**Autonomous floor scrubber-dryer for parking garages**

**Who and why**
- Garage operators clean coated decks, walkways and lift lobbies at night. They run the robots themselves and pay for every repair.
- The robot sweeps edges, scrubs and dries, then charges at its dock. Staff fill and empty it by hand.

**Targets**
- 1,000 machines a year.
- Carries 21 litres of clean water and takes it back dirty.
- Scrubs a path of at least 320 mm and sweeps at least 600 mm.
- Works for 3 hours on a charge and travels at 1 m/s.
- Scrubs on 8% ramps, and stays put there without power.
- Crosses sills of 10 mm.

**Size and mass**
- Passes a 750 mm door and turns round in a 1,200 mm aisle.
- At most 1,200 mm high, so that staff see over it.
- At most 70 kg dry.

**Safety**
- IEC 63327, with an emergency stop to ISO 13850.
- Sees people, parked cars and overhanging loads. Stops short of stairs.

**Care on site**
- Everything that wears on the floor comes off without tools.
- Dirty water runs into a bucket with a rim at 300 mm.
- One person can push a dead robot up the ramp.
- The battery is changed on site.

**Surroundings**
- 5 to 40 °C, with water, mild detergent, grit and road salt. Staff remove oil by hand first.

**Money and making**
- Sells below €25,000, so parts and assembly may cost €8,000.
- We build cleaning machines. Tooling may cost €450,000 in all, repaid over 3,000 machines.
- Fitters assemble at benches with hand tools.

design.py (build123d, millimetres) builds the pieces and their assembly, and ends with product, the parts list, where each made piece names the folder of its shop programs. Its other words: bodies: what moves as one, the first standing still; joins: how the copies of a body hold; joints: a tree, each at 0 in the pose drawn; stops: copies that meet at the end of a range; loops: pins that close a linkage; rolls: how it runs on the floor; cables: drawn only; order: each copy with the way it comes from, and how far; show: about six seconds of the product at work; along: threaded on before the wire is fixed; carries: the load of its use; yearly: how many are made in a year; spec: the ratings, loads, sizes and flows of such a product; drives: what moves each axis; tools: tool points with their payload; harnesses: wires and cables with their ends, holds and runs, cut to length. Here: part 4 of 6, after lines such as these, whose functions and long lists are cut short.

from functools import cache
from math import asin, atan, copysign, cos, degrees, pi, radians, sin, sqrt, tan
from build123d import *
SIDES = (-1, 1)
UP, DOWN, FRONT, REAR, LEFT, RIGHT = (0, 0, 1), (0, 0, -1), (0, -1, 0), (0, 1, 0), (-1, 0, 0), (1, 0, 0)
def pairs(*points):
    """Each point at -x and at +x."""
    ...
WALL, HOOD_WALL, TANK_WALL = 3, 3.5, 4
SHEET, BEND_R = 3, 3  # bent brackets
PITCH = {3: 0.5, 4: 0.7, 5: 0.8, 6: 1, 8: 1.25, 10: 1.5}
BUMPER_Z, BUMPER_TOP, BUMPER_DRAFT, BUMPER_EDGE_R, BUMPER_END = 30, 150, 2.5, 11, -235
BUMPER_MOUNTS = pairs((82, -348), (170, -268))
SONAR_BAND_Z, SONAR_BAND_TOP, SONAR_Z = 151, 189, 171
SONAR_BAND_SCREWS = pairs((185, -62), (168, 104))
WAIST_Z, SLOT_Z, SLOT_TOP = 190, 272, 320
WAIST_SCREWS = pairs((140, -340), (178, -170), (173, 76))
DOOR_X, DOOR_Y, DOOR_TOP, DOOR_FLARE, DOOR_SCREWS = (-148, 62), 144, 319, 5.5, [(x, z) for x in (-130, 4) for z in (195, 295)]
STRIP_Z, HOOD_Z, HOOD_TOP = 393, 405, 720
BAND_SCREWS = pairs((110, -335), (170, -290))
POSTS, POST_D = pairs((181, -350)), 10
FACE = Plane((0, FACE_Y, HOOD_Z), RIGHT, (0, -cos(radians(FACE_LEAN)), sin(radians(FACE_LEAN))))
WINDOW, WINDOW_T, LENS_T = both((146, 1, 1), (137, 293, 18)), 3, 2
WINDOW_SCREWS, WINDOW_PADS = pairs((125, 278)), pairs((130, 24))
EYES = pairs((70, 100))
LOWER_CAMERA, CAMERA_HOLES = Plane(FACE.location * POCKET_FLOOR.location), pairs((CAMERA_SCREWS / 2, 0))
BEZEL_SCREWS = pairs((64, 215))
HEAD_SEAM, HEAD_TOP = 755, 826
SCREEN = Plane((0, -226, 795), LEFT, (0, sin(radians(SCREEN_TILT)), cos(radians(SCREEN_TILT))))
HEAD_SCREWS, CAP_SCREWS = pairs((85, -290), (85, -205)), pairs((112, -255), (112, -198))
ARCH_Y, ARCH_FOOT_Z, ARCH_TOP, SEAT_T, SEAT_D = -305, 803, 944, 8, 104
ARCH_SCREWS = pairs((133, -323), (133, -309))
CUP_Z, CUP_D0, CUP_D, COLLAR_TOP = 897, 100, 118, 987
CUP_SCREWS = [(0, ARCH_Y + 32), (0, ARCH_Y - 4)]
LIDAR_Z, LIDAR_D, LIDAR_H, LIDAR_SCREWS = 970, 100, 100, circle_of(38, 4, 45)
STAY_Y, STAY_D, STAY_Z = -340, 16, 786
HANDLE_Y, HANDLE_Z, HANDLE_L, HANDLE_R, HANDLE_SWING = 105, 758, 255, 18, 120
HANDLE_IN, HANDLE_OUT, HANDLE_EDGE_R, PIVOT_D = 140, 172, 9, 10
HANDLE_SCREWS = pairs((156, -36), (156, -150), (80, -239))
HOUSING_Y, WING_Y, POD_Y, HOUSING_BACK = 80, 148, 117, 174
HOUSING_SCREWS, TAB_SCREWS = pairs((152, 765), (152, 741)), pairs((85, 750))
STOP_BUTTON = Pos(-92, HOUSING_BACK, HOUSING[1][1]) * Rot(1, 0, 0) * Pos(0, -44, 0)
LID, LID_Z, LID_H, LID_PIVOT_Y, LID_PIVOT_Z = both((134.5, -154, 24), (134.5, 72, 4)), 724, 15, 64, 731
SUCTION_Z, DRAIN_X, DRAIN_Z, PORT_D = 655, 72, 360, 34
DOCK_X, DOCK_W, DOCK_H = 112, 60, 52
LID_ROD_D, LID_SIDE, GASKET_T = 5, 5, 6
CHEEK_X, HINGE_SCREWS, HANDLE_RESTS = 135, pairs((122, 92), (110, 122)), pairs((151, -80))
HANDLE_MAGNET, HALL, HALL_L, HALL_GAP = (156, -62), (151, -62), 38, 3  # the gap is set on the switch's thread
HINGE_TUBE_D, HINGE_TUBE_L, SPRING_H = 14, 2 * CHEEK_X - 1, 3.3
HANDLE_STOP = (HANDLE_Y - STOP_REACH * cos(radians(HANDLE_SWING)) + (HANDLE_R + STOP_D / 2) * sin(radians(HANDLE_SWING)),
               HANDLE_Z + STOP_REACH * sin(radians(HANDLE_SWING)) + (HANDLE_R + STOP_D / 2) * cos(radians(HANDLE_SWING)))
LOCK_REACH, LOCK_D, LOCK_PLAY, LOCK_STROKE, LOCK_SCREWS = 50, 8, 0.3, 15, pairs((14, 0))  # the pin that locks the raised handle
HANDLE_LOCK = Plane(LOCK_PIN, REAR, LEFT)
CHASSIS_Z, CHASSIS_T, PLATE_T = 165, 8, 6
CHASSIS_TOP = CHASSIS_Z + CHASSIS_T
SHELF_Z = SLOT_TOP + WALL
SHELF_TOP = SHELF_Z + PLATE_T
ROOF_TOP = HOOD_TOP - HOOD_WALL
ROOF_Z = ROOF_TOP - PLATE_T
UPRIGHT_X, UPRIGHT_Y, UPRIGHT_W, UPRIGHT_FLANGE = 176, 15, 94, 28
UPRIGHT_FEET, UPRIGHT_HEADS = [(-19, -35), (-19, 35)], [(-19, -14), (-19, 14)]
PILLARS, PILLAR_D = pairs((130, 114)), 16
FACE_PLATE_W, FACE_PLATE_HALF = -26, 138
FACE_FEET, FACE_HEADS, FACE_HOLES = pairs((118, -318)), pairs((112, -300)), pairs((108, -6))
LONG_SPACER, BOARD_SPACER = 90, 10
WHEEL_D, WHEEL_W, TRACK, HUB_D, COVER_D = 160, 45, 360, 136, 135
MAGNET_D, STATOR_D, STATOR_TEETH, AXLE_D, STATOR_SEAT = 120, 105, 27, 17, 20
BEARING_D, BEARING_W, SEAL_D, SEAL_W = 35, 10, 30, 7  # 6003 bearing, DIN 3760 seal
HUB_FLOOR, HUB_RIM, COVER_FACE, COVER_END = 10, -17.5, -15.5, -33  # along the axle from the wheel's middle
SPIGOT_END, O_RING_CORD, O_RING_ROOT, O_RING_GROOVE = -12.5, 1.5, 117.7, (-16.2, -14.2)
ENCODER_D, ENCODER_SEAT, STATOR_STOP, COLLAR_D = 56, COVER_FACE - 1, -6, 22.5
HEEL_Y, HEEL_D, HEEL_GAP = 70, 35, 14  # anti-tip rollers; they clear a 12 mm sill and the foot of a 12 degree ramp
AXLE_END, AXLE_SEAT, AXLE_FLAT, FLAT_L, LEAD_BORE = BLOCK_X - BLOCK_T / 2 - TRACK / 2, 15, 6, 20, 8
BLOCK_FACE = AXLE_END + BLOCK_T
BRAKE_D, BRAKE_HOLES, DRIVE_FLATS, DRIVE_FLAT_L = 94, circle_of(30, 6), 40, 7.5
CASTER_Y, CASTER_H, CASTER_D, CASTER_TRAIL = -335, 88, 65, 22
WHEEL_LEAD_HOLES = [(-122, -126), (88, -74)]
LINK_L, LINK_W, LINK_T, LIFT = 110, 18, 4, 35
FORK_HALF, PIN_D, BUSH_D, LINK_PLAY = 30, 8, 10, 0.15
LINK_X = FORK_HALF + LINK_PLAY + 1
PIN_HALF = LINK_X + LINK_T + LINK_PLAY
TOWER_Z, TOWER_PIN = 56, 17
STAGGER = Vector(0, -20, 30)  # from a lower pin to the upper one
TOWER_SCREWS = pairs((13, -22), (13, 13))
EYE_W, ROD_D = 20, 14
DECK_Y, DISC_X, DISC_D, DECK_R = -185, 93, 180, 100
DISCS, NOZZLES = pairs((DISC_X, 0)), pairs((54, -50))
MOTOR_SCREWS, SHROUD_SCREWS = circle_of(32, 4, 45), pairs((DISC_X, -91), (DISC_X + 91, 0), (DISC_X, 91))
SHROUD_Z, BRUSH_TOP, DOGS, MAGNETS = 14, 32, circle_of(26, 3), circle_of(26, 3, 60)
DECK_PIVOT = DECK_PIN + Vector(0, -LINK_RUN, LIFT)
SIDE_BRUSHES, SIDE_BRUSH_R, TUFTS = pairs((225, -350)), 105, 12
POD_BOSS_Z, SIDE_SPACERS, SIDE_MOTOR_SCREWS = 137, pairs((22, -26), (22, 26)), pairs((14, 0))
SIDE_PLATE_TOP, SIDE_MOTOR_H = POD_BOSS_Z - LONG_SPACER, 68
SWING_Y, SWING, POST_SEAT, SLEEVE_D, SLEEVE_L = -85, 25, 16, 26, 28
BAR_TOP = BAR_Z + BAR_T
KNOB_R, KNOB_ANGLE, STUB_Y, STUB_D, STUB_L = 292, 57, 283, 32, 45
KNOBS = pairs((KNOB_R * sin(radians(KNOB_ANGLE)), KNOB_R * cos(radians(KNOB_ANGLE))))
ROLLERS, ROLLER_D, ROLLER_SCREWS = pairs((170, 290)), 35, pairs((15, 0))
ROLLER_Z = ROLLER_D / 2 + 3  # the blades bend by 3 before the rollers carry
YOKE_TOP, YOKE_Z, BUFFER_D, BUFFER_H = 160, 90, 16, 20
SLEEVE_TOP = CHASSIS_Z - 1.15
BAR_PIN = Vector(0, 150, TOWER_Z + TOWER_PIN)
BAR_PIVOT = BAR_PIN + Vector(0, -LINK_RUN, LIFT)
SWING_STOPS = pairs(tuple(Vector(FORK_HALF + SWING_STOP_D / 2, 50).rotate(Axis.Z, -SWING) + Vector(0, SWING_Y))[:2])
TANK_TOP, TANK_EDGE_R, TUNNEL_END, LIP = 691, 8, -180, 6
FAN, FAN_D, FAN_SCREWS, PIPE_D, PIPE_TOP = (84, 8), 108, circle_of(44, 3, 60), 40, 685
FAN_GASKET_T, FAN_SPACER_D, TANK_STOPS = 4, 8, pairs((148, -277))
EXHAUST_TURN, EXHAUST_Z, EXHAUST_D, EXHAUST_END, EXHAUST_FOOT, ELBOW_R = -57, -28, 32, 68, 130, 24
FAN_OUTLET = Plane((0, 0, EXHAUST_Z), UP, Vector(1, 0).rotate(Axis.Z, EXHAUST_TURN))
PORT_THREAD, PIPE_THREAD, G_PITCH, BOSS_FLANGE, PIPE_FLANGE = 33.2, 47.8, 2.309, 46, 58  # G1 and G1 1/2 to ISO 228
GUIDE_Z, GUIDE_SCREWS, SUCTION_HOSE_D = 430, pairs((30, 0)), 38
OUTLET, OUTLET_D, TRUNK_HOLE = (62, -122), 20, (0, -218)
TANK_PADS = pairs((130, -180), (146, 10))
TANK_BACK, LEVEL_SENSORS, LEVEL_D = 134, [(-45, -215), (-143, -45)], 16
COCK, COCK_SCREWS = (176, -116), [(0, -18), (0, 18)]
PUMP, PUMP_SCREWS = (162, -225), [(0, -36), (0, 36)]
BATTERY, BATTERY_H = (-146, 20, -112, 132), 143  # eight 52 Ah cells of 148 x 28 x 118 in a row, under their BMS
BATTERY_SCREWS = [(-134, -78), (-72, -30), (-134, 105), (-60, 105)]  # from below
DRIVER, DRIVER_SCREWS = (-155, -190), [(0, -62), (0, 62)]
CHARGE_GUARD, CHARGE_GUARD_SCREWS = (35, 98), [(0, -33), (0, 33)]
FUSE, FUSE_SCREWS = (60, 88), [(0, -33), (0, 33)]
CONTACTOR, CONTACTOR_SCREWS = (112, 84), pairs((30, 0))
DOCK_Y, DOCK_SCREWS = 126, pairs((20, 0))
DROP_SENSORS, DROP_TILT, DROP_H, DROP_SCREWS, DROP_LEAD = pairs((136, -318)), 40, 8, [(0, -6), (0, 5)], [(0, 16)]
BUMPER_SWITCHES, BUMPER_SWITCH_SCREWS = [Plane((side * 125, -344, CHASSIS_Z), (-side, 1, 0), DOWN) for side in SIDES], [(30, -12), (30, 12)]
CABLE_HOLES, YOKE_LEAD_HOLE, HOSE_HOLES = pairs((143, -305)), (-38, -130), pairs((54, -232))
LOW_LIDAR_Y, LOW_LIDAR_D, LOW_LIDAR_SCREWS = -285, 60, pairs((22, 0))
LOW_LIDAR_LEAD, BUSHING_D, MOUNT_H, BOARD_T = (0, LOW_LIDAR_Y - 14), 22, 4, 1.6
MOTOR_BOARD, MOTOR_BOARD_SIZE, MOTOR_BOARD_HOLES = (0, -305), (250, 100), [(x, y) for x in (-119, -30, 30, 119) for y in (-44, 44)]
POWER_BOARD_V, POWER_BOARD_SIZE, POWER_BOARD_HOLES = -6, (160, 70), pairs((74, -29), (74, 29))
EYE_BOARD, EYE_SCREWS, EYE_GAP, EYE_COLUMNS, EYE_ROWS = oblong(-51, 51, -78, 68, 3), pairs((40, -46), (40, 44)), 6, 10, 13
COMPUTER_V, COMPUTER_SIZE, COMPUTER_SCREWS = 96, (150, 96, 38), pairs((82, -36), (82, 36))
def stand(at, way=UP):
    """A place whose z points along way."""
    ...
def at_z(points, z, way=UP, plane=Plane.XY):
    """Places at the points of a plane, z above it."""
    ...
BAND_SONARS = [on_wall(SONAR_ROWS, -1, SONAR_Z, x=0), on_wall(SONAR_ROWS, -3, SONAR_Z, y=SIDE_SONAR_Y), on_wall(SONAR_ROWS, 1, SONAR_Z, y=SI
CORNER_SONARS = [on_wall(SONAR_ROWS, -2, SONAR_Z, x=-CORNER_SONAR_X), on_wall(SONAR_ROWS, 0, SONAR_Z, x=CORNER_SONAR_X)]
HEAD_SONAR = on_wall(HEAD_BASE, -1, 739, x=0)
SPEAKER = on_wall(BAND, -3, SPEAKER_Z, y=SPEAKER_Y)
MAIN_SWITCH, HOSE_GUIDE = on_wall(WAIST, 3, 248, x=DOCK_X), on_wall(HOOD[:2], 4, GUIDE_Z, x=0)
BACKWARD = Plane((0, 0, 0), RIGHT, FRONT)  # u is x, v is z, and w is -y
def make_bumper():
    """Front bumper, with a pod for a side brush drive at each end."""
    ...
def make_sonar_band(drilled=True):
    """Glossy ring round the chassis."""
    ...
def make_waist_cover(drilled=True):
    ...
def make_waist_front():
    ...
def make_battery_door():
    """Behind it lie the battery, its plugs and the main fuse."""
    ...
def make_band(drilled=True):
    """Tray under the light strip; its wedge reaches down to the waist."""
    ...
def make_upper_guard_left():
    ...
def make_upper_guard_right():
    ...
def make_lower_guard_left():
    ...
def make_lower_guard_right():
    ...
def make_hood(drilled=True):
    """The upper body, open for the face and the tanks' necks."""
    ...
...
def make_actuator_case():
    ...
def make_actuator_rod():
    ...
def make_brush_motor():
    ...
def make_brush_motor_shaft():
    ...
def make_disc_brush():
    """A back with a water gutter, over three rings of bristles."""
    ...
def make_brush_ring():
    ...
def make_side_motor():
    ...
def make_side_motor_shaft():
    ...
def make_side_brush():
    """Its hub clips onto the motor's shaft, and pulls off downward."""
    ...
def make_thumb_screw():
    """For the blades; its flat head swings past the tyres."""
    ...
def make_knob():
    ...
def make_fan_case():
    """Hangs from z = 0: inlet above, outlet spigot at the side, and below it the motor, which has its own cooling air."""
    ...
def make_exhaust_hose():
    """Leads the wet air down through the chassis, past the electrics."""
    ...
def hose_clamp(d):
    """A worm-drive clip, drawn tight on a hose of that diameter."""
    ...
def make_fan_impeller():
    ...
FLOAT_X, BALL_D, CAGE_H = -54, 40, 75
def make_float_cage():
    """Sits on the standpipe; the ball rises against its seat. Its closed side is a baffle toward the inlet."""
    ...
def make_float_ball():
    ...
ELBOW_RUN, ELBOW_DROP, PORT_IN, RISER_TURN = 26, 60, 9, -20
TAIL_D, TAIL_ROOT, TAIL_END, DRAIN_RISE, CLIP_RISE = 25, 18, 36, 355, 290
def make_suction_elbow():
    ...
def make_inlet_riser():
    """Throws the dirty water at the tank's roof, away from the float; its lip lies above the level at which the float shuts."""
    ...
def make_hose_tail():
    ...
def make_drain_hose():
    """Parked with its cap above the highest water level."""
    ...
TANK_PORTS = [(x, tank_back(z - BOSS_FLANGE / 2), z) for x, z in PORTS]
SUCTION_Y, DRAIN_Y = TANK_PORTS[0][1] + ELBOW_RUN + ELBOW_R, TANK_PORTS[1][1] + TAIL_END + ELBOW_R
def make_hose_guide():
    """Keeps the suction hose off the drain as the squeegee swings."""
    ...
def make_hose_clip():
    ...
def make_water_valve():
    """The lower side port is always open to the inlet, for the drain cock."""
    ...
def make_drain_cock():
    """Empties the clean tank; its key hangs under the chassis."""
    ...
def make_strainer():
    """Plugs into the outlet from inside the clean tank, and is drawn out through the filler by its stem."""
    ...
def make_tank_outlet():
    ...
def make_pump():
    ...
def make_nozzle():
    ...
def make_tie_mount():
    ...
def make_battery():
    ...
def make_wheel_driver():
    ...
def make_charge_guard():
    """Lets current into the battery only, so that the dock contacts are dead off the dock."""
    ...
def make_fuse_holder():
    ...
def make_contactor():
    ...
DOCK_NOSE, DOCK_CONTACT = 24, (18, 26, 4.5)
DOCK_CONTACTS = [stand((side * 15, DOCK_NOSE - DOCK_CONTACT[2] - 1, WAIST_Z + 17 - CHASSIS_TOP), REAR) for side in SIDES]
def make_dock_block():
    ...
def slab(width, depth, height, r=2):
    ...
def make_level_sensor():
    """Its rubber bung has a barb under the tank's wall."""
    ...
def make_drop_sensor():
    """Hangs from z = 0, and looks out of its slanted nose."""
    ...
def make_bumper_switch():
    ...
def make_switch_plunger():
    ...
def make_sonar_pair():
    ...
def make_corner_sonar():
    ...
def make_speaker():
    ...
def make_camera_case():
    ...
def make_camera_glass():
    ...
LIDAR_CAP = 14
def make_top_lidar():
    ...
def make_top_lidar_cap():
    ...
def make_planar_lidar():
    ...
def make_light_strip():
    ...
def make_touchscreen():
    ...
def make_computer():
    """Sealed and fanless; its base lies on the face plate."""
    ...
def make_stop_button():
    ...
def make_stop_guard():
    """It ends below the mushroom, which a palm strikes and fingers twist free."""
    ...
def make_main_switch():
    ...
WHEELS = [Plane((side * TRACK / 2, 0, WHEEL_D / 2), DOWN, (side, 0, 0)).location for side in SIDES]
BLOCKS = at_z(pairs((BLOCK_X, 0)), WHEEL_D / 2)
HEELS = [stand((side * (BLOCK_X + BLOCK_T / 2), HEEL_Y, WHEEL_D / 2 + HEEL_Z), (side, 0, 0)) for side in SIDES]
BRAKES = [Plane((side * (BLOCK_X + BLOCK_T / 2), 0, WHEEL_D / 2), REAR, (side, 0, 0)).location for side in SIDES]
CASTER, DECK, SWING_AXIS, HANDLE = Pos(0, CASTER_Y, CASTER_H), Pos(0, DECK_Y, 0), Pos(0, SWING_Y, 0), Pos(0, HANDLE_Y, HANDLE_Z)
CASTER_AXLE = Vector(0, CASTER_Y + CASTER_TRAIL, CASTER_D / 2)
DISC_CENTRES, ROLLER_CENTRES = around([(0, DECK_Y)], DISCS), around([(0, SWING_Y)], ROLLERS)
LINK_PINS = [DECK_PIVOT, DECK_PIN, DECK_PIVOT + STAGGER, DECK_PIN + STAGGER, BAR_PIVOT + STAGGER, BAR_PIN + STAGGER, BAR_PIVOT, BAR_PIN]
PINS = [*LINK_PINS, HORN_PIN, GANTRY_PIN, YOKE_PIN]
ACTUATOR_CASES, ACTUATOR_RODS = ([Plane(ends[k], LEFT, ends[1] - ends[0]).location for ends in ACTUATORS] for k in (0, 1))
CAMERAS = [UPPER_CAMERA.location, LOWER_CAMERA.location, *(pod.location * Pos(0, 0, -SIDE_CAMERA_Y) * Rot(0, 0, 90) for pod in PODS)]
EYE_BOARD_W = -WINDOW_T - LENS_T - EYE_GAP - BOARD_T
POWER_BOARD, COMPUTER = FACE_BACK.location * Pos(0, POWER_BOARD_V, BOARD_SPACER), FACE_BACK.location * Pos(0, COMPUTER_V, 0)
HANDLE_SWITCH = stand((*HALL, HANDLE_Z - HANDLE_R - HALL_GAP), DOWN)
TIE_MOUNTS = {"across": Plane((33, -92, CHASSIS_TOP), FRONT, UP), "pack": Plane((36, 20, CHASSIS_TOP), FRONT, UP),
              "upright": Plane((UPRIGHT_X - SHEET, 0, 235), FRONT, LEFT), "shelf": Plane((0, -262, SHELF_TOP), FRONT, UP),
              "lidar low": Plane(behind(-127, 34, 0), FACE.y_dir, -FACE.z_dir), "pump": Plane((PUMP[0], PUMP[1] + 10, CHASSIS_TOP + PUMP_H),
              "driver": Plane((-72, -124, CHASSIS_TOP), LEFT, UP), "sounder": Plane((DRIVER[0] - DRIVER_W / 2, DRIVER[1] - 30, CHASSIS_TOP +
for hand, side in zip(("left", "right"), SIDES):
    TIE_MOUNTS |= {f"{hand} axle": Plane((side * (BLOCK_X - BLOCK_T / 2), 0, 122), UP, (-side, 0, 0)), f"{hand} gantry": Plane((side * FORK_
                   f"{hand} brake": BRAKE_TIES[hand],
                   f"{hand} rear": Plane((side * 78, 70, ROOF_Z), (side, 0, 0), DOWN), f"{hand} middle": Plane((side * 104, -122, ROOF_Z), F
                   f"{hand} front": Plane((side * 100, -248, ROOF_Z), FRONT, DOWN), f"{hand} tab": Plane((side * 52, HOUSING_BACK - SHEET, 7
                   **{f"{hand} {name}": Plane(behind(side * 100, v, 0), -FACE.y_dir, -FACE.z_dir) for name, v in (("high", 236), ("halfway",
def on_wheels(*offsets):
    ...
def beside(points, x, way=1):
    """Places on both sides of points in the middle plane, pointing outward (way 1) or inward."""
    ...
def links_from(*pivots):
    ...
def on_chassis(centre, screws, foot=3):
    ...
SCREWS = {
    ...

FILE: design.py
    "Side plate screw": ("ISO7380 M4x10", at_z(around(SIDE_BRUSHES, SIDE_SPACERS), SIDE_PLATE_TOP - SHEET, DOWN)),
    "Bumper screw": ("ISO7380 M5x8", at_z(BUMPER_MOUNTS, BUMPER_TOP - WALL, DOWN)),
    "Bumper switch screw": ("ISO7380 M3x8", [place for switch in BUMPER_SWITCHES for place in at_z(BUMPER_SWITCH_SCREWS, 2, plane=switch)]),
    "Drop sensor screw": ("ISO7380 M3x16", at_z(around(DROP_SENSORS, DROP_SCREWS), SLOT_TOP - DROP_H, DOWN)),
    "Hose guide screw": ("ISO7380 M4x12", at_z(GUIDE_SCREWS, 3, plane=Plane(HOSE_GUIDE))),
    "Handle lock screw": ("ISO7380 M4x8", at_z(LOCK_SCREWS, LOCK_FLANGE, plane=HANDLE_LOCK)),
    "Sonar band screw": ("ISO7380 M5x25", at_z(SONAR_BAND_SCREWS, SONAR_BAND_TOP)),
    "Dock screw": ("ISO7380 M5x16", at_z(around([(DOCK_X, DOCK_Y)], DOCK_SCREWS), CHASSIS_Z, DOWN)),
    "Upright screw": ("ISO4762 M6x10", at_z(upright_holes(UPRIGHT_FEET), CHASSIS_TOP + SHEET)),
    "Battery screw": ("ISO7380 M6x16", at_z(BATTERY_SCREWS, CHASSIS_Z, DOWN)),
    "Door screw": ("ISO7380 M4x10", at_z(DOOR_SCREWS, -DOOR_Y - SHEET, DOWN, BACKWARD)),
    "Unit screw": ("ISO7380 M4x10", [place for unit in UNITS for place in on_chassis(*unit)]),
    "Motor board screw": ("ISO7380 M3x6", on_chassis(MOTOR_BOARD, MOTOR_BOARD_HOLES, BOARD_SPACER + BOARD_T)),
    "Waist screw": ("ISO7380 M4x16", at_z(WAIST_SCREWS, SLOT_Z)),
    "Band screw": ("ISO7380 M5x8", at_z(BAND_SCREWS, SLOT_TOP, DOWN)),
    "Planar lidar screw": ("ISO7380 M4x12", at_z(around([(0, LOW_LIDAR_Y)], LOW_LIDAR_SCREWS), SHELF_TOP)),
    "Fan screw": ("ISO10642 M4x16", at_z(SHELF_SINKS[4], SHELF_TOP)),
    "Shelf screw": ("ISO10642 M6x16", at_z(SHELF_SINKS[6], SHELF_TOP)),
    "Post screw": ("ISO7380 M5x16", at_z(POSTS, SHELF_TOP)),
    "Face plate screw": ("ISO7380 M5x8", at_z(FACE_FEET, SHELF_TOP + SHEET)),
    "Camera screw": ("ISO7380 M3x6", [camera * place for camera, wall in zip(CAMERAS, (SHEET, 2.5, WALL, WALL)) for place in at_z(CAMERA_HOLES, -wall, DOWN)]),
    "Bezel screw": ("TAPPING 3.9x13", at_z(BEZEL_SCREWS, 0, plane=FACE_BACK)),
    "Computer screw": ("ISO7380 M3x6", [COMPUTER * place for place in at_z(COMPUTER_SCREWS, 3)]),
    "Power board screw": ("ISO7380 M3x6", [POWER_BOARD * place for place in at_z(POWER_BOARD_HOLES, BOARD_T)]),
    "Eye screw": ("TAPPING 2.2x6.5", at_z(around(EYES, EYE_SCREWS), EYE_BOARD_W, DOWN, FACE)),
    "Window screw": ("ISO7380 M3x8", at_z(WINDOW_SCREWS, 0.8, plane=FACE)),
    "Top plate screw": ("ISO10642 M5x12", at_z(FACE_HEADS, ROOF_TOP)),
    "Pillar foot screw": ("ISO7380 M6x16", at_z(PILLARS, SHELF_Z, DOWN)),
    "Pillar screw": ("ISO10642 M6x16", at_z(PILLARS, ROOF_TOP)),
    "Head screw": ("ISO7380 M5x12", at_z(HEAD_SCREWS, HOOD_TOP + WALL)),
    "Top lidar screw": ("ISO4762 M4x40", at_z(around([(0, ARCH_Y)], LIDAR_SCREWS), ARCH_TOP - SEAT_T, DOWN)),
    "Cup screw": ("ISO7380 M4x10", at_z(CUP_SCREWS, ARCH_TOP - SEAT_T - 2.5, DOWN)),
    "Arch screw": ("ISO7380 M4x12", at_z(ARCH_SCREWS, ARCH_FOOT_Z - WALL, DOWN)),
    "Cap screw": ("TAPPING 3.9x13", at_z(CAP_SCREWS, HEAD_SEAM + WALL)),
    "Hinge bracket screw": ("ISO7380 M5x12", at_z(HINGE_SCREWS, HOOD_TOP + SHEET)),
    "Handle screw": ("TAPPING 3.9x13", [HANDLE * place for place in at_z(HANDLE_SCREWS, -WALL, DOWN)]),
    "Handle rod screw": ("ISO7380 M6x12", beside([HANDLE.position], HANDLE_OUT + SPRING_H + 1.6)),
    "Housing screw": ("TAPPING 3.9x13", at_z(HOUSING_SCREWS, -HOUSING_BACK - WALL, DOWN, BACKWARD)),
    "Tab screw": ("ISO7380 M3x6", at_z(TAB_SCREWS, -HOUSING_BACK - WALL, DOWN, BACKWARD))}


def placed(piece, places):
    return [place * piece for place in places]


def screws(name):
    size, places = SCREWS[name]
    return placed(screw(size), places)


if __name__ == "__main__":
    assembly = Compound(children=[
        Location() * make_chassis(),  # Chassis-1
        *placed(make_axle_block(), BLOCKS),  # Axle block
        *placed(make_axle(), WHEELS),  # Axle
        *placed(make_stator(), WHEELS),  # Wheel stator
        *placed(make_magnet_ring(), WHEELS),  # Wheel rotor
        *placed(make_hub_shell(), WHEELS),  # Hub shell
        *placed(make_hub_cover(), WHEELS),  # Hub cover
        *placed(make_tyre(), WHEELS),  # Tyre
        *placed(tube(22.8, AXLE_D, BEARING_W), on_wheels(HUB_FLOOR, COVER_FACE - BEARING_W)),  # Bearing inner ring
        *placed(tube(BEARING_D, 23, BEARING_W), on_wheels(HUB_FLOOR, COVER_FACE - BEARING_W)),  # Bearing outer ring
        *placed(tube(SEAL_D + 0.2, AXLE_D, SEAL_W), on_wheels(COVER_END)),  # Lip seal
        *placed(round_part((21, 0), (ENCODER_D / 2 - 0.5, 0), (ENCODER_D / 2, 0.5), (ENCODER_D / 2, 4), (21, 4)), on_wheels(ENCODER_SEAT)),  # Encoder ring
        *placed(make_o_ring(), on_wheels(sum(O_RING_GROOVE) / 2)),  # Hub O-ring
        *placed(flanged_bush(5.4, LEAD_BORE + 0.4, 12, 6), on_wheels(AXLE_END) + at_z(around(DROP_SENSORS, DROP_LEAD), SHELF_TOP, DOWN)),  # Lead seal
        *placed(make_brake(), BRAKES),  # Wheel brake
        *placed(make_brake_disc(), on_wheels(BLOCK_FACE)),  # Brake disc
        *placed(round_part((0, -2), (SEAL_D / 2 + 0.045, -2), (SEAL_D / 2 + 0.045, 0), (24, 0), (22, 1.5), (0, 1.5)), on_wheels(WHEEL_W / 2)),  # Hub cap
        *placed(round_part((0, -12), (2.4, -12), (3, -11.4), (3, 0), (1.5, 0), (1.5, -3), (0, -3)), [post * place for post in BLOCKS for place in at_z(pairs((6, 0)), -AXLE_FLAT - 12, DOWN)]),  # Axle set screw
        *placed(make_heel_stud(), HEELS),  # Anti-tip stud
        *placed(plain_wheel(HEEL_D, 12, 10.1), [heel * Pos(0, 0, 7.1) for heel in HEELS]),  # Anti-tip roller
        Location() * make_caster_bracket(),  # Caster bracket-1
        CASTER * make_caster_stem(),  # Caster stem-1
        CASTER * make_caster_fork(),  # Caster fork-1
        stand(CASTER_AXLE, RIGHT) * plain_wheel(CASTER_D, 25, 8.1),  # Caster wheel-1
        CASTER * Pos(0, 0, SHEET) * nut(10, 16, 11.4),  # Caster nut-1
        *placed(nut(5, 8, 6.2), at_z(around([(0, BAR_PIN.Y)], TOWER_SCREWS), BAR_TOP, DOWN)),  # Bow nut
        Location() * make_gantry(),  # Gantry-1
        *placed(make_tower(), at_z([(0, DECK_Y), (0, BAR_PIN.Y)], TOWER_Z)),  # Tower
        *placed(make_link(), links_from(DECK_PIVOT, DECK_PIVOT + STAGGER, BAR_PIVOT + STAGGER)),  # Link
        *placed(make_crank(), links_from(BAR_PIVOT)),  # Crank
        *placed(flanged_bush(PIN_D + 0.08, BUSH_D + 0.06, 15, LINK_T), beside(LINK_PINS, LINK_X)),  # Link bush
        *placed(make_link_pin(), across(*PINS, start=0)),  # Link pin
        *placed(e_clip(7, 14, 0.9), across(*PINS, start=PIN_HALF + 0.05)),  # Pin clip
        *placed(tube(12, PIN_D + 0.2, FORK_HALF - SHEET - EYE_W / 2 - 0.2), beside(PINS[-2:], EYE_W / 2 + 0.1)),  # Eye spacer
        *placed(tube(14, PIN_D + 0.2, 5), beside(PINS[-2:], FORK_HALF + LINK_PLAY)),  # Pin spacer
        *placed(make_actuator_case(), ACTUATOR_CASES),  # Actuator case
        *placed(make_actuator_rod(), ACTUATOR_RODS),  # Actuator rod
        DECK * make_deck_plate(),  # Deck plate-1
        DECK * make_splash_shroud(),  # Splash shroud-1
        *placed(make_brush_motor(), at_z(DISC_CENTRES, TOWER_Z)),  # Brush motor
        *placed(make_brush_motor_shaft(), at_z(DISC_CENTRES, TOWER_Z)),  # Brush motor shaft
        *placed(make_brush_hub(), at_z(DISC_CENTRES, BRUSH_TOP)),  # Brush hub
        *placed(tube(20, 5.3, 2), at_z(DISC_CENTRES, BRUSH_TOP - 10)),  # Brush hub washer
        *placed(round_part((0, 0), (2.4, 0), (3, 0.6), (3, 15.4), (2.4, 16), (0, 16)), at_z(around(DISC_CENTRES, DOGS), BRUSH_TOP - 8)),  # Drive pin
        *placed(round_part((0, 0), (6, 0), (6, 3), (0, 3)), at_z(around(DISC_CENTRES, MAGNETS), BRUSH_TOP) + at_z([HANDLE_MAGNET], HANDLE_Z - HANDLE_R + WALL)),  # Magnet
        *placed(make_disc_brush(), at_z(DISC_CENTRES, 0)),  # Disc brush
        *placed(make_brush_ring(), at_z(DISC_CENTRES, BRUSH_TOP - 2)),  # Brush ring
        *placed(make_nozzle(), at_z(around([(0, DECK_Y)], NOZZLES), TOWER_Z)),  # Nozzle
        Pos(0, SWING_Y, CHASSIS_Z) * make_swing_post(),  # Swing post-1
        SWING_AXIS * make_yoke(),  # Yoke-1
        Pos(0, SWING_Y, SLEEVE_TOP - SLEEVE_L) * make_yoke_sleeve(),  # Yoke sleeve-1
        *placed(flanged_bush(POST_SEAT + 0.13, POST_SEAT + 2.1, 24, 11), [stand((0, SWING_Y, SLEEVE_TOP), DOWN), Pos(0, SWING_Y, SLEEVE_TOP - SLEEVE_L)]),  # Swing bush
        *placed(make_swing_stop(), at_z(SWING_STOPS, CHASSIS_Z, DOWN)),  # Swing stop
        *placed(rubber_buffer(BUFFER_H), at_z(HANDLE_RESTS, HOOD_TOP) + at_z(TANK_STOPS, SHELF_TOP)),  # Rubber buffer
        SWING_AXIS * make_squeegee_bow(),  # Squeegee bow-1
        SWING_AXIS * Pos(0, STUB_Y, TOWER_Z) * make_hose_stub(),  # Hose stub-1
        SWING_AXIS * make_squeegee_bar(),  # Squeegee bar-1
        SWING_AXIS * make_rear_blade(),  # Rear blade-1
        SWING_AXIS * make_front_blade(),  # Front blade-1
        SWING_AXIS * make_rear_clamp_strip(),  # Rear clamp strip-1
        SWING_AXIS * make_front_clamp_strip(),  # Front clamp strip-1
        *placed(make_knob(), at_z(around([(0, SWING_Y)], KNOBS), TOWER_Z)),  # Squeegee knob
        *placed(make_roller_fork(), at_z(ROLLER_CENTRES, BAR_TOP)),  # Roller fork
        *placed(plain_wheel(ROLLER_D, 14, 5.1), at_z(ROLLER_CENTRES, ROLLER_Z, RIGHT)),  # Roller
        Location() * make_bumper(),  # Bumper-1
        *placed(rubber_buffer(CHASSIS_Z - BUMPER_TOP, 6), at_z(BUMPER_MOUNTS, CHASSIS_Z, DOWN)),  # Bumper mount

        *placed(round_part((2, -8), (2.5, -8), (2.5, 0), (2, 0)), at_z(around(SIDE_BRUSHES, SIDE_SPACERS), POD_BOSS_Z, DOWN)),  # Insert
        *placed(spacer(4, LONG_SPACER, 7), at_z(around(SIDE_BRUSHES, SIDE_SPACERS), POD_BOSS_Z, DOWN) + at_z(WAIST_SCREWS, CHASSIS_TOP)),  # Long spacer
        *placed(make_side_motor_plate(), at_z(SIDE_BRUSHES, SIDE_PLATE_TOP)),  # Side motor plate
        *placed(make_side_motor(), at_z(SIDE_BRUSHES, SIDE_PLATE_TOP)),  # Side motor
        *placed(make_side_motor_shaft(), at_z(SIDE_BRUSHES, SIDE_PLATE_TOP)),  # Side motor shaft
        *placed(make_side_brush(), at_z(SIDE_BRUSHES, 0)),  # Side brush
        *placed(make_drop_sensor(), at_z(DROP_SENSORS, SLOT_TOP)),  # Drop sensor
        *placed(make_bumper_switch(), [switch.location for switch in BUMPER_SWITCHES]),  # Bumper switch
        *placed(make_switch_plunger(), [switch.location for switch in BUMPER_SWITCHES]),  # Switch plunger
        Location() * make_sonar_band(),  # Sonar band-1
        *placed(make_sonar_pair(), [*BAND_SONARS, HEAD_SONAR]),  # Sonar pair
        *placed(make_corner_sonar(), CORNER_SONARS),  # Corner sonar
        Location() * make_battery(),  # Battery-1
        Pos(*DRIVER, CHASSIS_TOP) * make_wheel_driver(),  # Wheel driver-1
        Pos(*FUSE, CHASSIS_TOP) * make_fuse_holder(),  # Main fuse-1
        Pos(*CONTACTOR, CHASSIS_TOP) * make_contactor(),  # Contactor-1
        Pos(*CHARGE_GUARD, CHASSIS_TOP) * make_charge_guard(),  # Charge guard-1
        MAIN_SWITCH * make_main_switch(),  # Main switch-1
        MAIN_SWITCH * Pos(0, 0, -WALL - 4) * nut(22, 27, 4),  # Main switch nut-1
        Pos(DOCK_X, DOCK_Y, CHASSIS_TOP) * make_dock_block(),  # Dock block-1
        Pos(DOCK_X, DOCK_Y, CHASSIS_TOP) * DOCK_CONTACTS[0] * slab(*DOCK_CONTACT),  # Dock plus contact-1
        Pos(DOCK_X, DOCK_Y, CHASSIS_TOP) * DOCK_CONTACTS[1] * slab(*DOCK_CONTACT),  # Dock minus contact-1
        Pos(*PUMP, CHASSIS_TOP) * make_pump(),  # Pump-1
        Pos(*OUTLET, CHASSIS_TOP) * make_water_valve(),  # Water valve-1
        Pos(*COCK, CHASSIS_TOP) * make_drain_cock(),  # Drain cock-1
        Pos(*OUTLET, SHELF_TOP + TANK_WALL + 1) * make_strainer(),  # Strainer-1
        *placed(spacer(3, BOARD_SPACER, 6), on_chassis(MOTOR_BOARD, MOTOR_BOARD_HOLES, 0) + [POWER_BOARD * place for place in at_z(POWER_BOARD_HOLES, -BOARD_SPACER)]),  # Board spacer
        Pos(*MOTOR_BOARD, CHASSIS_TOP + BOARD_SPACER) * make_motor_board(),  # Motor board-1
        *placed(make_upright(), [Pos(side * UPRIGHT_X, UPRIGHT_Y, CHASSIS_TOP) * Rot(0, 0, 90 - 90 * side) for side in SIDES]),  # Upright
        *placed(make_post(), at_z(POSTS, CHASSIS_TOP)),  # Post
        Location() * make_waist_cover(),  # Waist cover-1
        Location() * make_waist_front(),  # Waist front-1
        Location() * make_battery_door(),  # Battery door-1
        *placed(spacer(4, DOOR_Y - BATTERY[3], 6), at_z(DOOR_SCREWS, -BATTERY[3], DOWN, BACKWARD)),  # Door spacer
        Location() * make_lower_guard_left(),  # Lower guard left-1
        Location() * make_lower_guard_right(),  # Lower guard right-1
        Location() * make_upper_guard_left(),  # Upper guard left-1
        Location() * make_upper_guard_right(),  # Upper guard right-1
        Location() * make_band(),  # Band-1
        Location() * make_shelf(),  # Shelf-1
        SPEAKER * make_speaker(),  # Speaker-1
        Pos(0, LOW_LIDAR_Y, SHELF_Z) * make_planar_lidar(),  # Planar lidar-1
        Pos(*FAN, (SLOT_TOP + SHELF_Z - FAN_GASKET_T) / 2) * make_fan_gasket(),  # Fan gasket-1
        *placed(tube(FAN_SPACER_D, 4.3, WALL), at_z(SHELF_SINKS[4], SLOT_TOP)),  # Fan spacer
        Pos(*FAN, SLOT_TOP) * make_fan_case(),  # Fan motor-1
        Pos(*FAN, SLOT_TOP) * make_fan_impeller(),  # Fan impeller-1
        Pos(*FAN, SLOT_TOP) * make_fan_collar(),  # Fan collar-1
        Pos(*FAN, SLOT_TOP) * make_exhaust_hose(),  # Exhaust hose-1
        Pos(*FAN, SLOT_TOP) * FAN_OUTLET.offset(EXHAUST_END - 12).location * hose_clamp(EXHAUST_D + 6),  # Exhaust clamp-1
        Location() * make_light_strip(),  # Light strip-1
        Location() * make_face_plate(),  # Face plate-1
        *placed(clinch_nut(5), at_z(FACE_HEADS, ROOF_Z - SHEET, DOWN)),  # Clinch nut
        *placed(clinch_nut(6), at_z(SHELF_SINKS[6], SHELF_Z - SHEET, DOWN)),  # Upright nut
        COMPUTER * make_computer(),  # Computer-1
        POWER_BOARD * make_power_board(),  # Power board-1
        FACE.location * make_camera_bezel(),  # Camera bezel-1
        *placed(make_camera_case(), CAMERAS),  # Depth camera
        *placed(make_camera_glass(), CAMERAS),  # Camera window
        *placed(spacer(3, -FACE_PLATE_W - WINDOW_T, 6), at_z(WINDOW_SCREWS, FACE_PLATE_W, plane=FACE)),  # Window spacer
        *placed(tube(9, 3.2, 0.8), at_z(WINDOW_SCREWS, 0, plane=FACE)),  # Window washer
        *placed(slab(14, 36, -FACE_PLATE_W - WINDOW_T), at_z(WINDOW_PADS, FACE_PLATE_W, plane=FACE)),  # Window pad
        FACE.location * Pos(0, 0, -WINDOW_T) * make_face_window(),  # Face window-1
        *placed(make_eye_lens(), at_z(EYES, -WINDOW_T, plane=FACE)),  # Eye lens
        *placed(make_eye_board(), at_z(EYES, EYE_BOARD_W, plane=FACE)),  # Eye board
        Location() * make_clean_tank(),  # Clean tank-1
        Pos(*OUTLET, SHELF_TOP) * make_tank_outlet(),  # Tank outlet-1
        Location() * make_recovery_tank(),  # Recovery tank-1
        Pos(*FAN, SHELF_TOP) * flanged_bush(PIPE_D + 0.1, PIPE_THREAD, PIPE_FLANGE, 22, PLATE_T),  # Tank connector-1
        Pos(*FAN, SHELF_TOP + TANK_WALL - 0.2) * tube(PIPE_FLANGE + 2, PIPE_THREAD, 2.4),  # Connector gasket-1
        Pos(*FAN, SHELF_TOP + TANK_WALL + 2) * nut(PIPE_THREAD, 60, 12),  # Connector nut-1
        Pos(*FAN, SHELF_Z) * make_standpipe(),  # Standpipe-1
        Pos(*FAN, PIPE_TOP) * make_float_cage(),  # Float cage-1
        Pos(FAN[0] + FLOAT_X, FAN[1], PIPE_TOP + 3 - CAGE_H + BALL_D / 2) * make_float_ball(),  # Float ball-1
        *placed(flanged_bush(PORT_THREAD, PORT_D + 4, BOSS_FLANGE, 8, 3), [stand(port, FRONT) for port in TANK_PORTS]),  # Tank boss
        Pos(TANK_PORTS[0]) * Rot(0, RISER_TURN, 0) * make_inlet_riser(),  # Inlet riser-1
        stand(TANK_PORTS[1], REAR) * make_hose_tail(),  # Hose tail-1
        stand(TANK_PORTS[1], REAR) * Pos(0, 0, TAIL_ROOT + 3) * Rot(0, 0, 180) * hose_clamp(PORT_D),  # Drain clamp-1
        HOSE_GUIDE * make_hose_guide(),  # Hose guide-1
        *placed(nut(4, 7, 5), at_z(GUIDE_SCREWS, -HOOD_WALL, DOWN, Plane(HOSE_GUIDE))),  # Hose guide nut
        Pos(TANK_PORTS[0]) * make_suction_elbow(),  # Suction elbow-1
        Pos(TANK_PORTS[1]) * make_drain_hose(),  # Drain hose-1
        Pos(DRAIN_X, DRAIN_Y, DRAIN_Z + CLIP_RISE) * make_hose_clip(),  # Hose clip-1
        *placed(make_level_sensor(), at_z(LEVEL_SENSORS, TANK_TOP)),  # Level sensor
        *placed(make_pillar(), at_z(PILLARS, SHELF_TOP)),  # Pillar
        *placed(slab(24, 40, ROOF_Z - TANK_TOP), at_z(TANK_PADS, TANK_TOP)),  # Tank pad
        Location() * make_top_plate(),  # Top plate-1
        HANDLE_SWITCH * round_part((0, 0), (4, 0), (4, HALL_L), (0, HALL_L)),  # Handle switch-1
        stand((*HALL, ROOF_Z), DOWN) * nut(8, 13, 4),  # Switch nut-1
        Location() * make_hood(),  # Hood-1
        Pos(0, 0, HOOD_TOP) * make_neck_seal(),  # Neck seal-1
        Location() * make_head_base(),  # Head base-1
        Location() * make_head_cap(),  # Head cap-1
        SCREEN.location * make_touchscreen(),  # Touchscreen-1
        Location() * make_arch(),  # Arch-1
        Pos(0, STAY_Y, STAY_Z) * make_centre_stay(),  # Centre stay-1
        Pos(0, ARCH_Y, CUP_Z) * make_lidar_cup(),  # Lidar cup-1
        Pos(0, ARCH_Y, ARCH_TOP) * make_lidar_collar(),  # Lidar collar-1
        Pos(0, ARCH_Y, LIDAR_Z) * make_top_lidar(),  # Top lidar-1
        *placed(tube(10, 4.3, LIDAR_Z - ARCH_TOP), at_z(around([(0, ARCH_Y)], LIDAR_SCREWS), ARCH_TOP)),  # Lidar spacer
        Pos(0, ARCH_Y, LIDAR_Z + LIDAR_H - LIDAR_CAP) * make_top_lidar_cap(),  # Top lidar cap-1
        Location() * make_hinge_bracket(),  # Hinge bracket-1
        Location() * make_hinge_housing(),  # Hinge housing-1
        Location() * make_housing_back(),  # Housing back-1
        STOP_BUTTON * make_stop_button(),  # Stop button-1
        STOP_BUTTON * make_stop_guard(),  # Stop guard-1
        STOP_BUTTON * Pos(0, 0, -WALL - 4) * nut(22, 27, 4),  # Stop button nut-1
        HANDLE * make_handle_top(),  # Handle top-1
        HANDLE * make_handle_bottom(),  # Handle bottom-1
        stand(HANDLE.position, RIGHT) * make_handle_rod(),  # Handle rod-1
        *placed(tube(20, 10.5, 2), beside([HANDLE.position], CHEEK_X + SHEET)),  # Friction washer
        *placed(make_disc_springs(), beside([HANDLE.position], HANDLE_OUT)),  # Disc springs
        stand((-HINGE_TUBE_L / 2, HANDLE_Y, HANDLE_Z), RIGHT) * make_hinge_tube(),  # Hinge tube-1
        *placed(tube(18, 6.4, 1.6), beside([HANDLE.position], HANDLE_OUT + SPRING_H)),  # Handle rod washer
        *placed(make_handle_stop(), beside([(0, *HANDLE_STOP)], CHEEK_X + SHEET)),  # Handle stop
        HANDLE_LOCK.location * make_lock_body(),  # Handle lock-1
        HANDLE_LOCK.location * make_lock_pin(),  # Handle lock pin-1
        Location() * make_lid(),  # Lid-1
        Pos(0, 0, LID_Z + LID_H - WALL - GASKET_T) * make_lid_gasket(),  # Lid gasket-1
        stand((0, LID_PIVOT_Y, LID_PIVOT_Z), RIGHT) * make_lid_rod(),  # Lid rod-1
        *placed(e_clip(4, 9, 0.7), beside([(0, LID_PIVOT_Y, LID_PIVOT_Z)], LID_ROD_HALF + 0.05)),  # Lid rod clip
        *placed(make_tie_mount(), [plane.location for plane in TIE_MOUNTS.values()]),  # Tie mount
        *placed(flanged_bush(BUSHING_D - 4, BUSHING_D + 0.6, BUSHING_D + 3, 8.5), at_z(WHEEL_LEAD_HOLES + CABLE_HOLES + HOSE_HOLES, CHASSIS_TOP, DOWN) + at_z(FACE_HOLES, FACE_PLATE_W, DOWN, FACE)),  # Cable grommet
        stand((*YOKE_LEAD_HOLE, CHASSIS_TOP), DOWN) * flanged_bush(13, 16.6, 19, 8.5),  # Small grommet-1
        *screws("Hub screw"),  # Hub screw
        *screws("Axle block screw"),  # Axle block screw
        *screws("Caster bracket screw"),  # Caster bracket screw
        *screws("Gantry screw"),  # Gantry screw
        *screws("Tower screw"),  # Tower screw
        *screws("Bow screw"),  # Bow screw
        *screws("Brush motor screw"),  # Brush motor screw
        *screws("Brush hub screw"),  # Brush hub screw
        *screws("Shroud screw"),  # Shroud screw
        *screws("Roller screw"),  # Roller screw
        *placed(make_thumb_screw(), SCREWS["Blade screw"][1]),  # Blade screw
        *screws("Side motor screw"),  # Side motor screw
        *screws("Side plate screw"),  # Side plate screw
        *screws("Bumper screw"),  # Bumper screw
        *screws("Drop sensor screw"),  # Drop sensor screw
        *screws("Sonar band screw"),  # Sonar band screw
        *screws("Dock screw"),  # Dock screw
        *screws("Upright screw"),  # Upright screw
        *screws("Battery screw"),  # Battery screw
        *screws("Door screw"),  # Door screw
        *screws("Unit screw"),  # Unit screw
        *screws("Motor board screw"),  # Motor board screw
        *screws("Waist screw"),  # Waist screw
        *screws("Band screw"),  # Band screw
        *screws("Planar lidar screw"),  # Planar lidar screw
        *screws("Fan screw"),  # Fan screw
        *screws("Shelf screw"),  # Shelf screw
        *screws("Post screw"),  # Post screw
        *screws("Face plate screw"),  # Face plate screw
        *screws("Camera screw"),  # Camera screw
        *screws("Bezel screw"),  # Bezel screw
        *screws("Computer screw"),  # Computer screw
        *screws("Power board screw"),  # Power board screw
        *screws("Eye screw"),  # Eye screw
        *screws("Window screw"),  # Window screw
        *screws("Top plate screw"),  # Top plate screw
        *screws("Pillar foot screw"),  # Pillar foot screw
        *screws("Pillar screw"),  # Pillar screw
        *screws("Head screw"),  # Head screw
        *screws("Top lidar screw"),  # Top lidar screw
        *screws("Cup screw"),  # Cup screw
        *screws("Arch screw"),  # Arch screw
        *screws("Cap screw"),  # Cap screw
        *screws("Hinge bracket screw"),  # Hinge bracket screw
        *screws("Handle screw"),  # Handle screw
        *screws("Handle rod screw"),  # Handle rod screw
        *screws("Housing screw"),  # Housing screw
        *screws("Tab screw"),  # Tab screw
        *screws("Swing post screw"),  # Swing post screw
        *screws("Brake screw"),  # Brake screw
        *screws("Bumper switch screw"),  # Bumper switch screw
        *screws("Hose guide screw"),  # Hose guide screw
        *screws("Handle lock screw"),  # Handle lock screw
    ])


# ---------------------------------------------------------------- pieces
BLACK, GLOSS, GREEN, RUBBER, COATED = "#202124 plastic", "#08090a plastic", "#3dff8f plastic", "#141414 rubber", "#1c1d1f paint"
ALU, SHEET_ALU, STAINLESS, STEEL = "aluminium 6061-T6", "aluminium 5052-H32", "stainless steel 304", "mild steel S235"
FREE_STAINLESS = "stainless steel 303"


def made(material, finish, *names):
    return {name: {"folder": name.lower().replace(" ", "_"), "material": material, "finish": finish} for name in names}


def bought(name, finish, grams, *threads, **more):
    return {"bought": name, "finish": finish, "grams": grams, **({"threads": [one for some in threads for one in some]} if threads else {}), **more}


def threads(male, d, z0, z1, points=((0, 0),), pitch=None):
    return [{"male": male, "d": d, "pitch": pitch or PITCH[d], "from": [x, y, z0], "to": [x, y, z1]} for x, y in points]


def bought_spacer(size, length, stud, grams):
    return bought(f"hexagon spacer M{size} x {length}, male-female", "zinc steel", grams, threads(True, size, 0, -stud), threads(False, size, length, length - 2.5 * size))


HUB_MOTOR = "frameless outer-rotor brushless motor 105 x 17, 24 V 150 W, with Hall sensors and encoder head"
CASTER_UNIT, HEEL_UNIT = "swivel castor 65 mm, 600 N, M10 stem", "stud roller 35 x 12, 500 N, M8 stud"
ACTUATOR = "linear actuator 24 V 500 N, 50 mm stroke, self-locking, with limit switches and potentiometer"
BRUSH_MOTOR = "DC gear motor 24 V 100 W, 12:1, 250 rpm, sealed, suppressed"
SIDE_MOTOR = "DC gear motor 37 mm, 24 V 15 W, 30:1, 120 rpm, suppressed"
ROLLER_UNIT, FLOAT_UNIT = "fixed castor 35 mm", "float shut-off valve 40 mm with baffle and demister mesh"
FAN_UNIT = "brushless bypass suction motor 24 V 180 W, 10 kPa, with 32 mm outlet, built-in driver and stall cut-out"
BRAKE_UNIT = "spring-applied brake 94 x 20, 8 N m, 24 V 10 W, sealed coil, with latching hand release"
LOCK_UNIT = "spring-loaded indexing plunger with flange and rest position, pin 8, stroke 15"
BUMPER_SWITCH = "sealed plunger switch, NC, trips at 0.5 mm, 9 mm overtravel"
BRUSH_UNIT = "disc brush 180 mm, nylon bristles, steel ring in its back"
CAMERA, TOP_LIDAR = "stereo depth camera 90 x 25 x 25, 5 V 2 W, with USB-C socket and two M3 x 5 threads in its back", "16-line 3D lidar 100 x 100, 24 V 10 W, power over Ethernet"
DOCK_UNIT, STOP_UNIT = "charging block with two potted contacts, 30 V 25 A", "emergency stop button 22 mm, 2 NC, 24 V 3 A"
WET = ("Hub", "Tower", "Bow", "Brush", "Shroud", "Roller", "Blade", "Side", "Caster", "Brake")  # these screws are A2
PIECES = {
    **made("ABS", BLACK, "Waist cover", "Waist front", "Band", "Hood", "Head base", "Head cap", "Lidar cup", "Lidar collar", "Hinge housing", "Housing back", "Lid"),
    **made("ABS", GLOSS, "Sonar band", "Camera bezel"),
    **made("PP", BLACK, "Bumper", "Splash shroud"),
    **made("PA6-GF30", "#2e3034 plastic", "Handle top", "Handle bottom"),
    **made("rubber EPDM", RUBBER, "Lower guard left", "Lower guard right", "Upper guard left", "Upper guard right", "Neck seal"),
    **made("rubber NR", "#2b2b2b rubber", "Tyre"),
    **made("rubber NR", "#6f675a rubber", "Rear blade", "Front blade"),
    **made("foam", "#303030 foam", "Lid gasket", "Fan gasket"),
    **made("acrylic", GLOSS, "Face window"),
    **made("PC", GREEN, "Eye lens"),
    **made("HDPE", "#c9d6de plastic", "Clean tank"),
    **made("HDPE", "#565b61 plastic", "Recovery tank"),
    **made("PVC", "grey plastic", "Standpipe"),
    **made(SHEET_ALU, "aluminium", "Chassis", "Shelf", "Top plate", "Deck plate", "Face plate", "Side motor plate"),
    **made(SHEET_ALU, COATED, "Battery door"),
    **made(ALU, "aluminium", "Axle block", "Brush hub", "Pillar", "Hinge tube"),
    **made(ALU, "black anodised aluminium", "Hub shell", "Hub cover"),
    **made(ALU, COATED, "Centre stay", "Squeegee bar"),
    **made("aluminium A356", COATED, "Arch"),
    **made(STEEL, COATED, "Upright", "Caster bracket", "Gantry", "Tower", "Handle stop", "Yoke", "Yoke sleeve", "Post"),
    **made("structural steel S355", COATED, "Hinge bracket"),
    **made(STAINLESS, "stainless steel", "Link", "Crank", "Link pin", "Rear clamp strip", "Front clamp strip"),
    **made(STAINLESS, COATED, "Squeegee bow", "Hose stub"),
    **made(FREE_STAINLESS, "stainless steel", "Axle", "Swing post", "Handle rod", "Lid rod"),
    **made("FR4", "green", "Motor board", "Power board", "Eye board"),
    "Wheel stator": bought(HUB_MOTOR, "copper", 900),
    "Wheel rotor": bought(HUB_MOTOR, "steel", 420),
    "Bearing inner ring": {"bought": "BEARING 6003"},
    "Bearing outer ring": {"bought": "BEARING 6003"},
    "Lip seal": bought("shaft seal DIN 3760 17 x 30 x 7", RUBBER, 6, material="rubber NBR"),
    "Encoder ring": bought("magnetic encoder ring 56 x 42 x 4, 4096 counts", "dark grey plastic", 16),
    "Hub O-ring": {"bought": "ORING 117x1.5"},
    "Lead seal": bought("sealing grommet 8 mm", RUBBER, 0.4, material="rubber EPDM"),
    "Wheel brake": bought(BRAKE_UNIT, "zinc steel", 580, threads(False, 4, 0, 11, BRAKE_HOLES)),
    "Brake disc": bought(BRAKE_UNIT, "#4a4540 plastic", 45),
    "Hub cap": bought("sealing cap 30 mm", BLACK, 4, material="HDPE"),
    "Axle set screw": {"bought": "ISO4026 M6x12"},
    "Caster stem": bought(CASTER_UNIT, "zinc steel", 60, threads(True, 10, 0, 17)),
    "Caster fork": bought(CASTER_UNIT, "zinc steel", 150),
    "Caster wheel": bought(CASTER_UNIT, "grey plastic", 90),
    "Anti-tip stud": bought(HEEL_UNIT, "stainless steel", 18, threads(True, 8, 0, -12)),
    "Anti-tip roller": bought(HEEL_UNIT, "grey plastic", 14),
    "Caster nut": {"bought": "ISO7040 M10"},
    "Bow nut": {"bought": "ISO7040 M5", "finish": "stainless steel"},
    # The bushes are drawn free: pressed in, their bores close by the interference, to 8.02 and 16.03.
    "Link bush": bought("flanged polymer bush 8 x 10 x 5", "#d8c66a plastic", 0.4, material="acetal (POM)"),
    "Swing bush": bought("flanged polymer bush 16 x 18 x 12", "#d8c66a plastic", 1.2, material="acetal (POM)"),
    "Pin clip": {"bought": "DIN6799 7"},
    "Eye spacer": bought("nylon spacer 8.2 x 12 x 17", "white plastic", 1.2, material="PA6"),
    "Pin spacer": bought("nylon spacer 8.2 x 14 x 5", "white plastic", 0.6, material="PA6"),
    "Actuator case": bought(ACTUATOR, "#8d9094 paint", 520),
    "Actuator rod": bought(ACTUATOR, "stainless steel", 70),
    "Brush motor": bought(BRUSH_MOTOR, "#35373a paint", 2200, threads(False, 5, 0, 12, MOTOR_SCREWS)),
    "Brush motor shaft": bought(BRUSH_MOTOR, "steel", 75, threads(False, 5, BRUSH_TOP - 7.5 - TOWER_Z, BRUSH_TOP + 4.5 - TOWER_Z)),
    "Brush hub washer": bought("washer 5.3 x 20 x 2, stainless", "stainless steel", 4.5),
    "Drive pin": {"bought": "ISO2338 6x16"},
    "Magnet": {"bought": "MAGNET 12x3"},
    "Disc brush": bought(BRUSH_UNIT, "#3a3d42 plastic", 260, material="PP"),
    "Brush ring": bought(BRUSH_UNIT, "zinc steel", 48, material=STEEL),
    "Nozzle": bought("push-in nozzle M6 for 4 mm hose", "brass", 9, threads(True, 6, 0, -PLATE_T)),
    "Swing stop": bought("stop pin 16 x 20, stainless core with urethane cover, M5 stud", BLACK, 20, threads(True, 5, 0, -CHASSIS_T), material=STAINLESS),
    "Rubber buffer": bought("rubber buffer 16 x 20, M5 stud", RUBBER, 9, threads(True, 5, 0, -CHASSIS_T)),
    "Bumper mount": bought("rubber bobbin mount 16 x 15, M5 male-female", RUBBER, 10, threads(True, 5, 0, -CHASSIS_T), threads(False, 5, 15, 9)),
    "Squeegee knob": bought("fluted knob 44 mm, M8 x 20 stud", "#a3202a plastic", 55, threads(True, 8, 0, -20)),
    "Roller fork": bought(ROLLER_UNIT, "stainless steel", 45, threads(False, 4, 0, -5, ROLLER_SCREWS)),
    "Roller": bought(ROLLER_UNIT, "grey plastic", 15),
    "Insert": {"bought": "INSERT M4x8"},
    "Long spacer": bought_spacer(4, LONG_SPACER, 7, 29),
    "Door spacer": bought_spacer(4, DOOR_Y - BATTERY[3], 6, 4),
    "Board spacer": bought_spacer(3, BOARD_SPACER, 6, 2),
    "Window spacer": bought_spacer(3, -FACE_PLATE_W - WINDOW_T, 6, 5),
    "Side motor": bought(SIDE_MOTOR, "zinc steel", 220, threads(False, 3, 0, 7, SIDE_MOTOR_SCREWS)),
    "Side motor shaft": bought(SIDE_MOTOR, "steel", 8),
    "Side brush": bought("side brush 210 mm, 12 nylon tufts, with spring clip for a 6 mm D-shaft", "#151515 plastic", 70, material="PA6"),
    "Drop sensor": bought("time-of-flight drop sensor 5 V, range 1 m, 100 Hz, pulse-width output", BLACK, 8),
    "Bumper switch": bought(BUMPER_SWITCH, BLACK, 16),
    "Switch plunger": bought(BUMPER_SWITCH, "stainless steel", 6),
    "Sonar pair": bought("ultrasonic sensor pair 5 V, pulse-width output, self-adhesive bezel", "#34363a plastic", 18),
    "Corner sonar": bought("ultrasonic sensor 5 V, pulse-width output, self-adhesive bezel", "#34363a plastic", 9),
    "Battery": bought("LiFePO4 battery 25.6 V 52 Ah with BMS protection, thermistors, on/off input and a 5 A fused logic outlet", "#2c4f86 plastic", 9800,
                      threads(False, 6, CHASSIS_TOP, CHASSIS_TOP + 10, BATTERY_SCREWS),
                      [{"male": False, "d": 4, "pitch": PITCH[4], "from": [x, BATTERY[3], z], "to": [x, BATTERY[3] - 8, z]} for x, z in DOOR_SCREWS]),
    "Wheel driver": bought("dual brushless servo driver 24 V 2 x 15 A, 30 A peak, CAN, with enable input and two brake outputs", "#2a2c30 paint", 320),
    "Main fuse": bought("MIDI fuse 30 A 32 V in holder", BLACK, 45),
    "Contactor": bought("DC contactor 50 A, 24 V coil", "#d9d9d4 plastic", 160),
    "Charge guard": bought("ideal diode module 30 V 30 A with 25 A fuse, potted", "#2a2c30 paint", 45),
    "Main switch": bought("latching push button 22 mm, IP67, 24 V 2 A", "stainless steel", 25, threads(True, 22, 0, -12, pitch=1)),
    "Main switch nut": bought("panel nut M22 x 1", BLACK, 2, threads(False, 22, 0, 4, pitch=1)),
    "Dock block": bought(DOCK_UNIT, BLACK, 110, threads(False, 5, 0, 10, DOCK_SCREWS)),
    "Dock plus contact": bought(DOCK_UNIT, "copper", 6),
    "Dock minus contact": bought(DOCK_UNIT, "copper", 6),
    "Pump": bought("diaphragm pump 24 V 8 W, two outlets, 0.6 L/min", "#3b3d40 plastic", 180),
    "Water valve": bought("solenoid valve 24 V 4 W with inlet tee and push-in ports", "#e6e3d8 plastic", 110),
    "Strainer": bought("plug-in tank strainer 22 x 70, 0.3 mm mesh, on a 390 mm stem", "white plastic", 22, material="PP"),
    "Drain cock": bought("angle drain cock with push-in port for 10 mm hose", "#e6e3d8 plastic", 35),
    "Tank outlet": bought("spin-weld tank outlet with push-in port for 10 mm hose", "white plastic", 6, material="HDPE"),
    "Speaker": bought("voice sounder 24 V 2 W, self-adhesive bezel", "#34363a plastic", 35),
    "Planar lidar": bought("planar lidar 60 mm, 5 V 2 W", GLOSS, 150, threads(False, 4, 0, -8, LOW_LIDAR_SCREWS)),
    "Fan motor": bought(FAN_UNIT, "#2a2b2d paint", 1150, threads(False, 4, 0, -9, FAN_SCREWS)),
    "Fan impeller": bought(FAN_UNIT, "aluminium", 150),
    "Fan spacer": bought("aluminium spacer 4.3 x 8 x 3", "aluminium", 0.3),
    "Fan collar": bought("acoustic foam sleeve 108 x 8", "#4a4a4a foam", 6, material="foam"),
    "Light strip": bought("LED neon strip 12 x 8, green, 12 V 8 W, self-adhesive", GREEN, 170),
    "Upright nut": {"bought": "CLINCH M6"},
    "Clinch nut": {"bought": "CLINCH M5"},
    "Computer": bought("fanless navigation computer 24 V 25 W, with IMU, CAN, Wi-Fi and 4G", "#4b4e53 paint", 750),
    "Depth camera": bought(CAMERA, "aluminium", 68, threads(False, 3, 0, 5, CAMERA_HOLES)),
    "Camera window": bought(CAMERA, GLOSS, 4),
    "Window washer": bought("washer ISO 7093 M3, stainless", "stainless steel", 0.3),
    "Window pad": bought("foam pad 14 x 36 x 23, adhesive on both sides", "#303030 foam", 2, material="foam"),
    "Tank pad": bought("self-adhesive foam pad 24 x 40 x 25", "#303030 foam", 3, material="foam"),
    "Tank connector": bought("PVC tank connector G1 1/2 for 40 mm pipe", "grey plastic", 28, threads(True, PIPE_THREAD, 0, 22, pitch=G_PITCH), material="PVC"),
    "Connector gasket": bought("flat gasket 48 x 60 x 2.4", RUBBER, 3, material="rubber EPDM"),
    "Connector nut": bought("PVC back nut G1 1/2", "grey plastic", 22, threads(False, PIPE_THREAD, 0, 12, pitch=G_PITCH), material="PVC"),
    "Tank boss": bought("spin-weld tank boss G1", "#565b61 plastic", 5, threads(False, PORT_THREAD, -3, 8, pitch=G_PITCH), material="HDPE"),
    "Hose tail": bought("hose tail G1 x 25, with thread sealant", BLACK, 18, threads(True, PORT_THREAD, 4, -PORT_IN, pitch=G_PITCH), material="PP"),
    "Inlet riser": bought("spigot elbow 28 mm", "grey plastic", 20, material="PVC"),
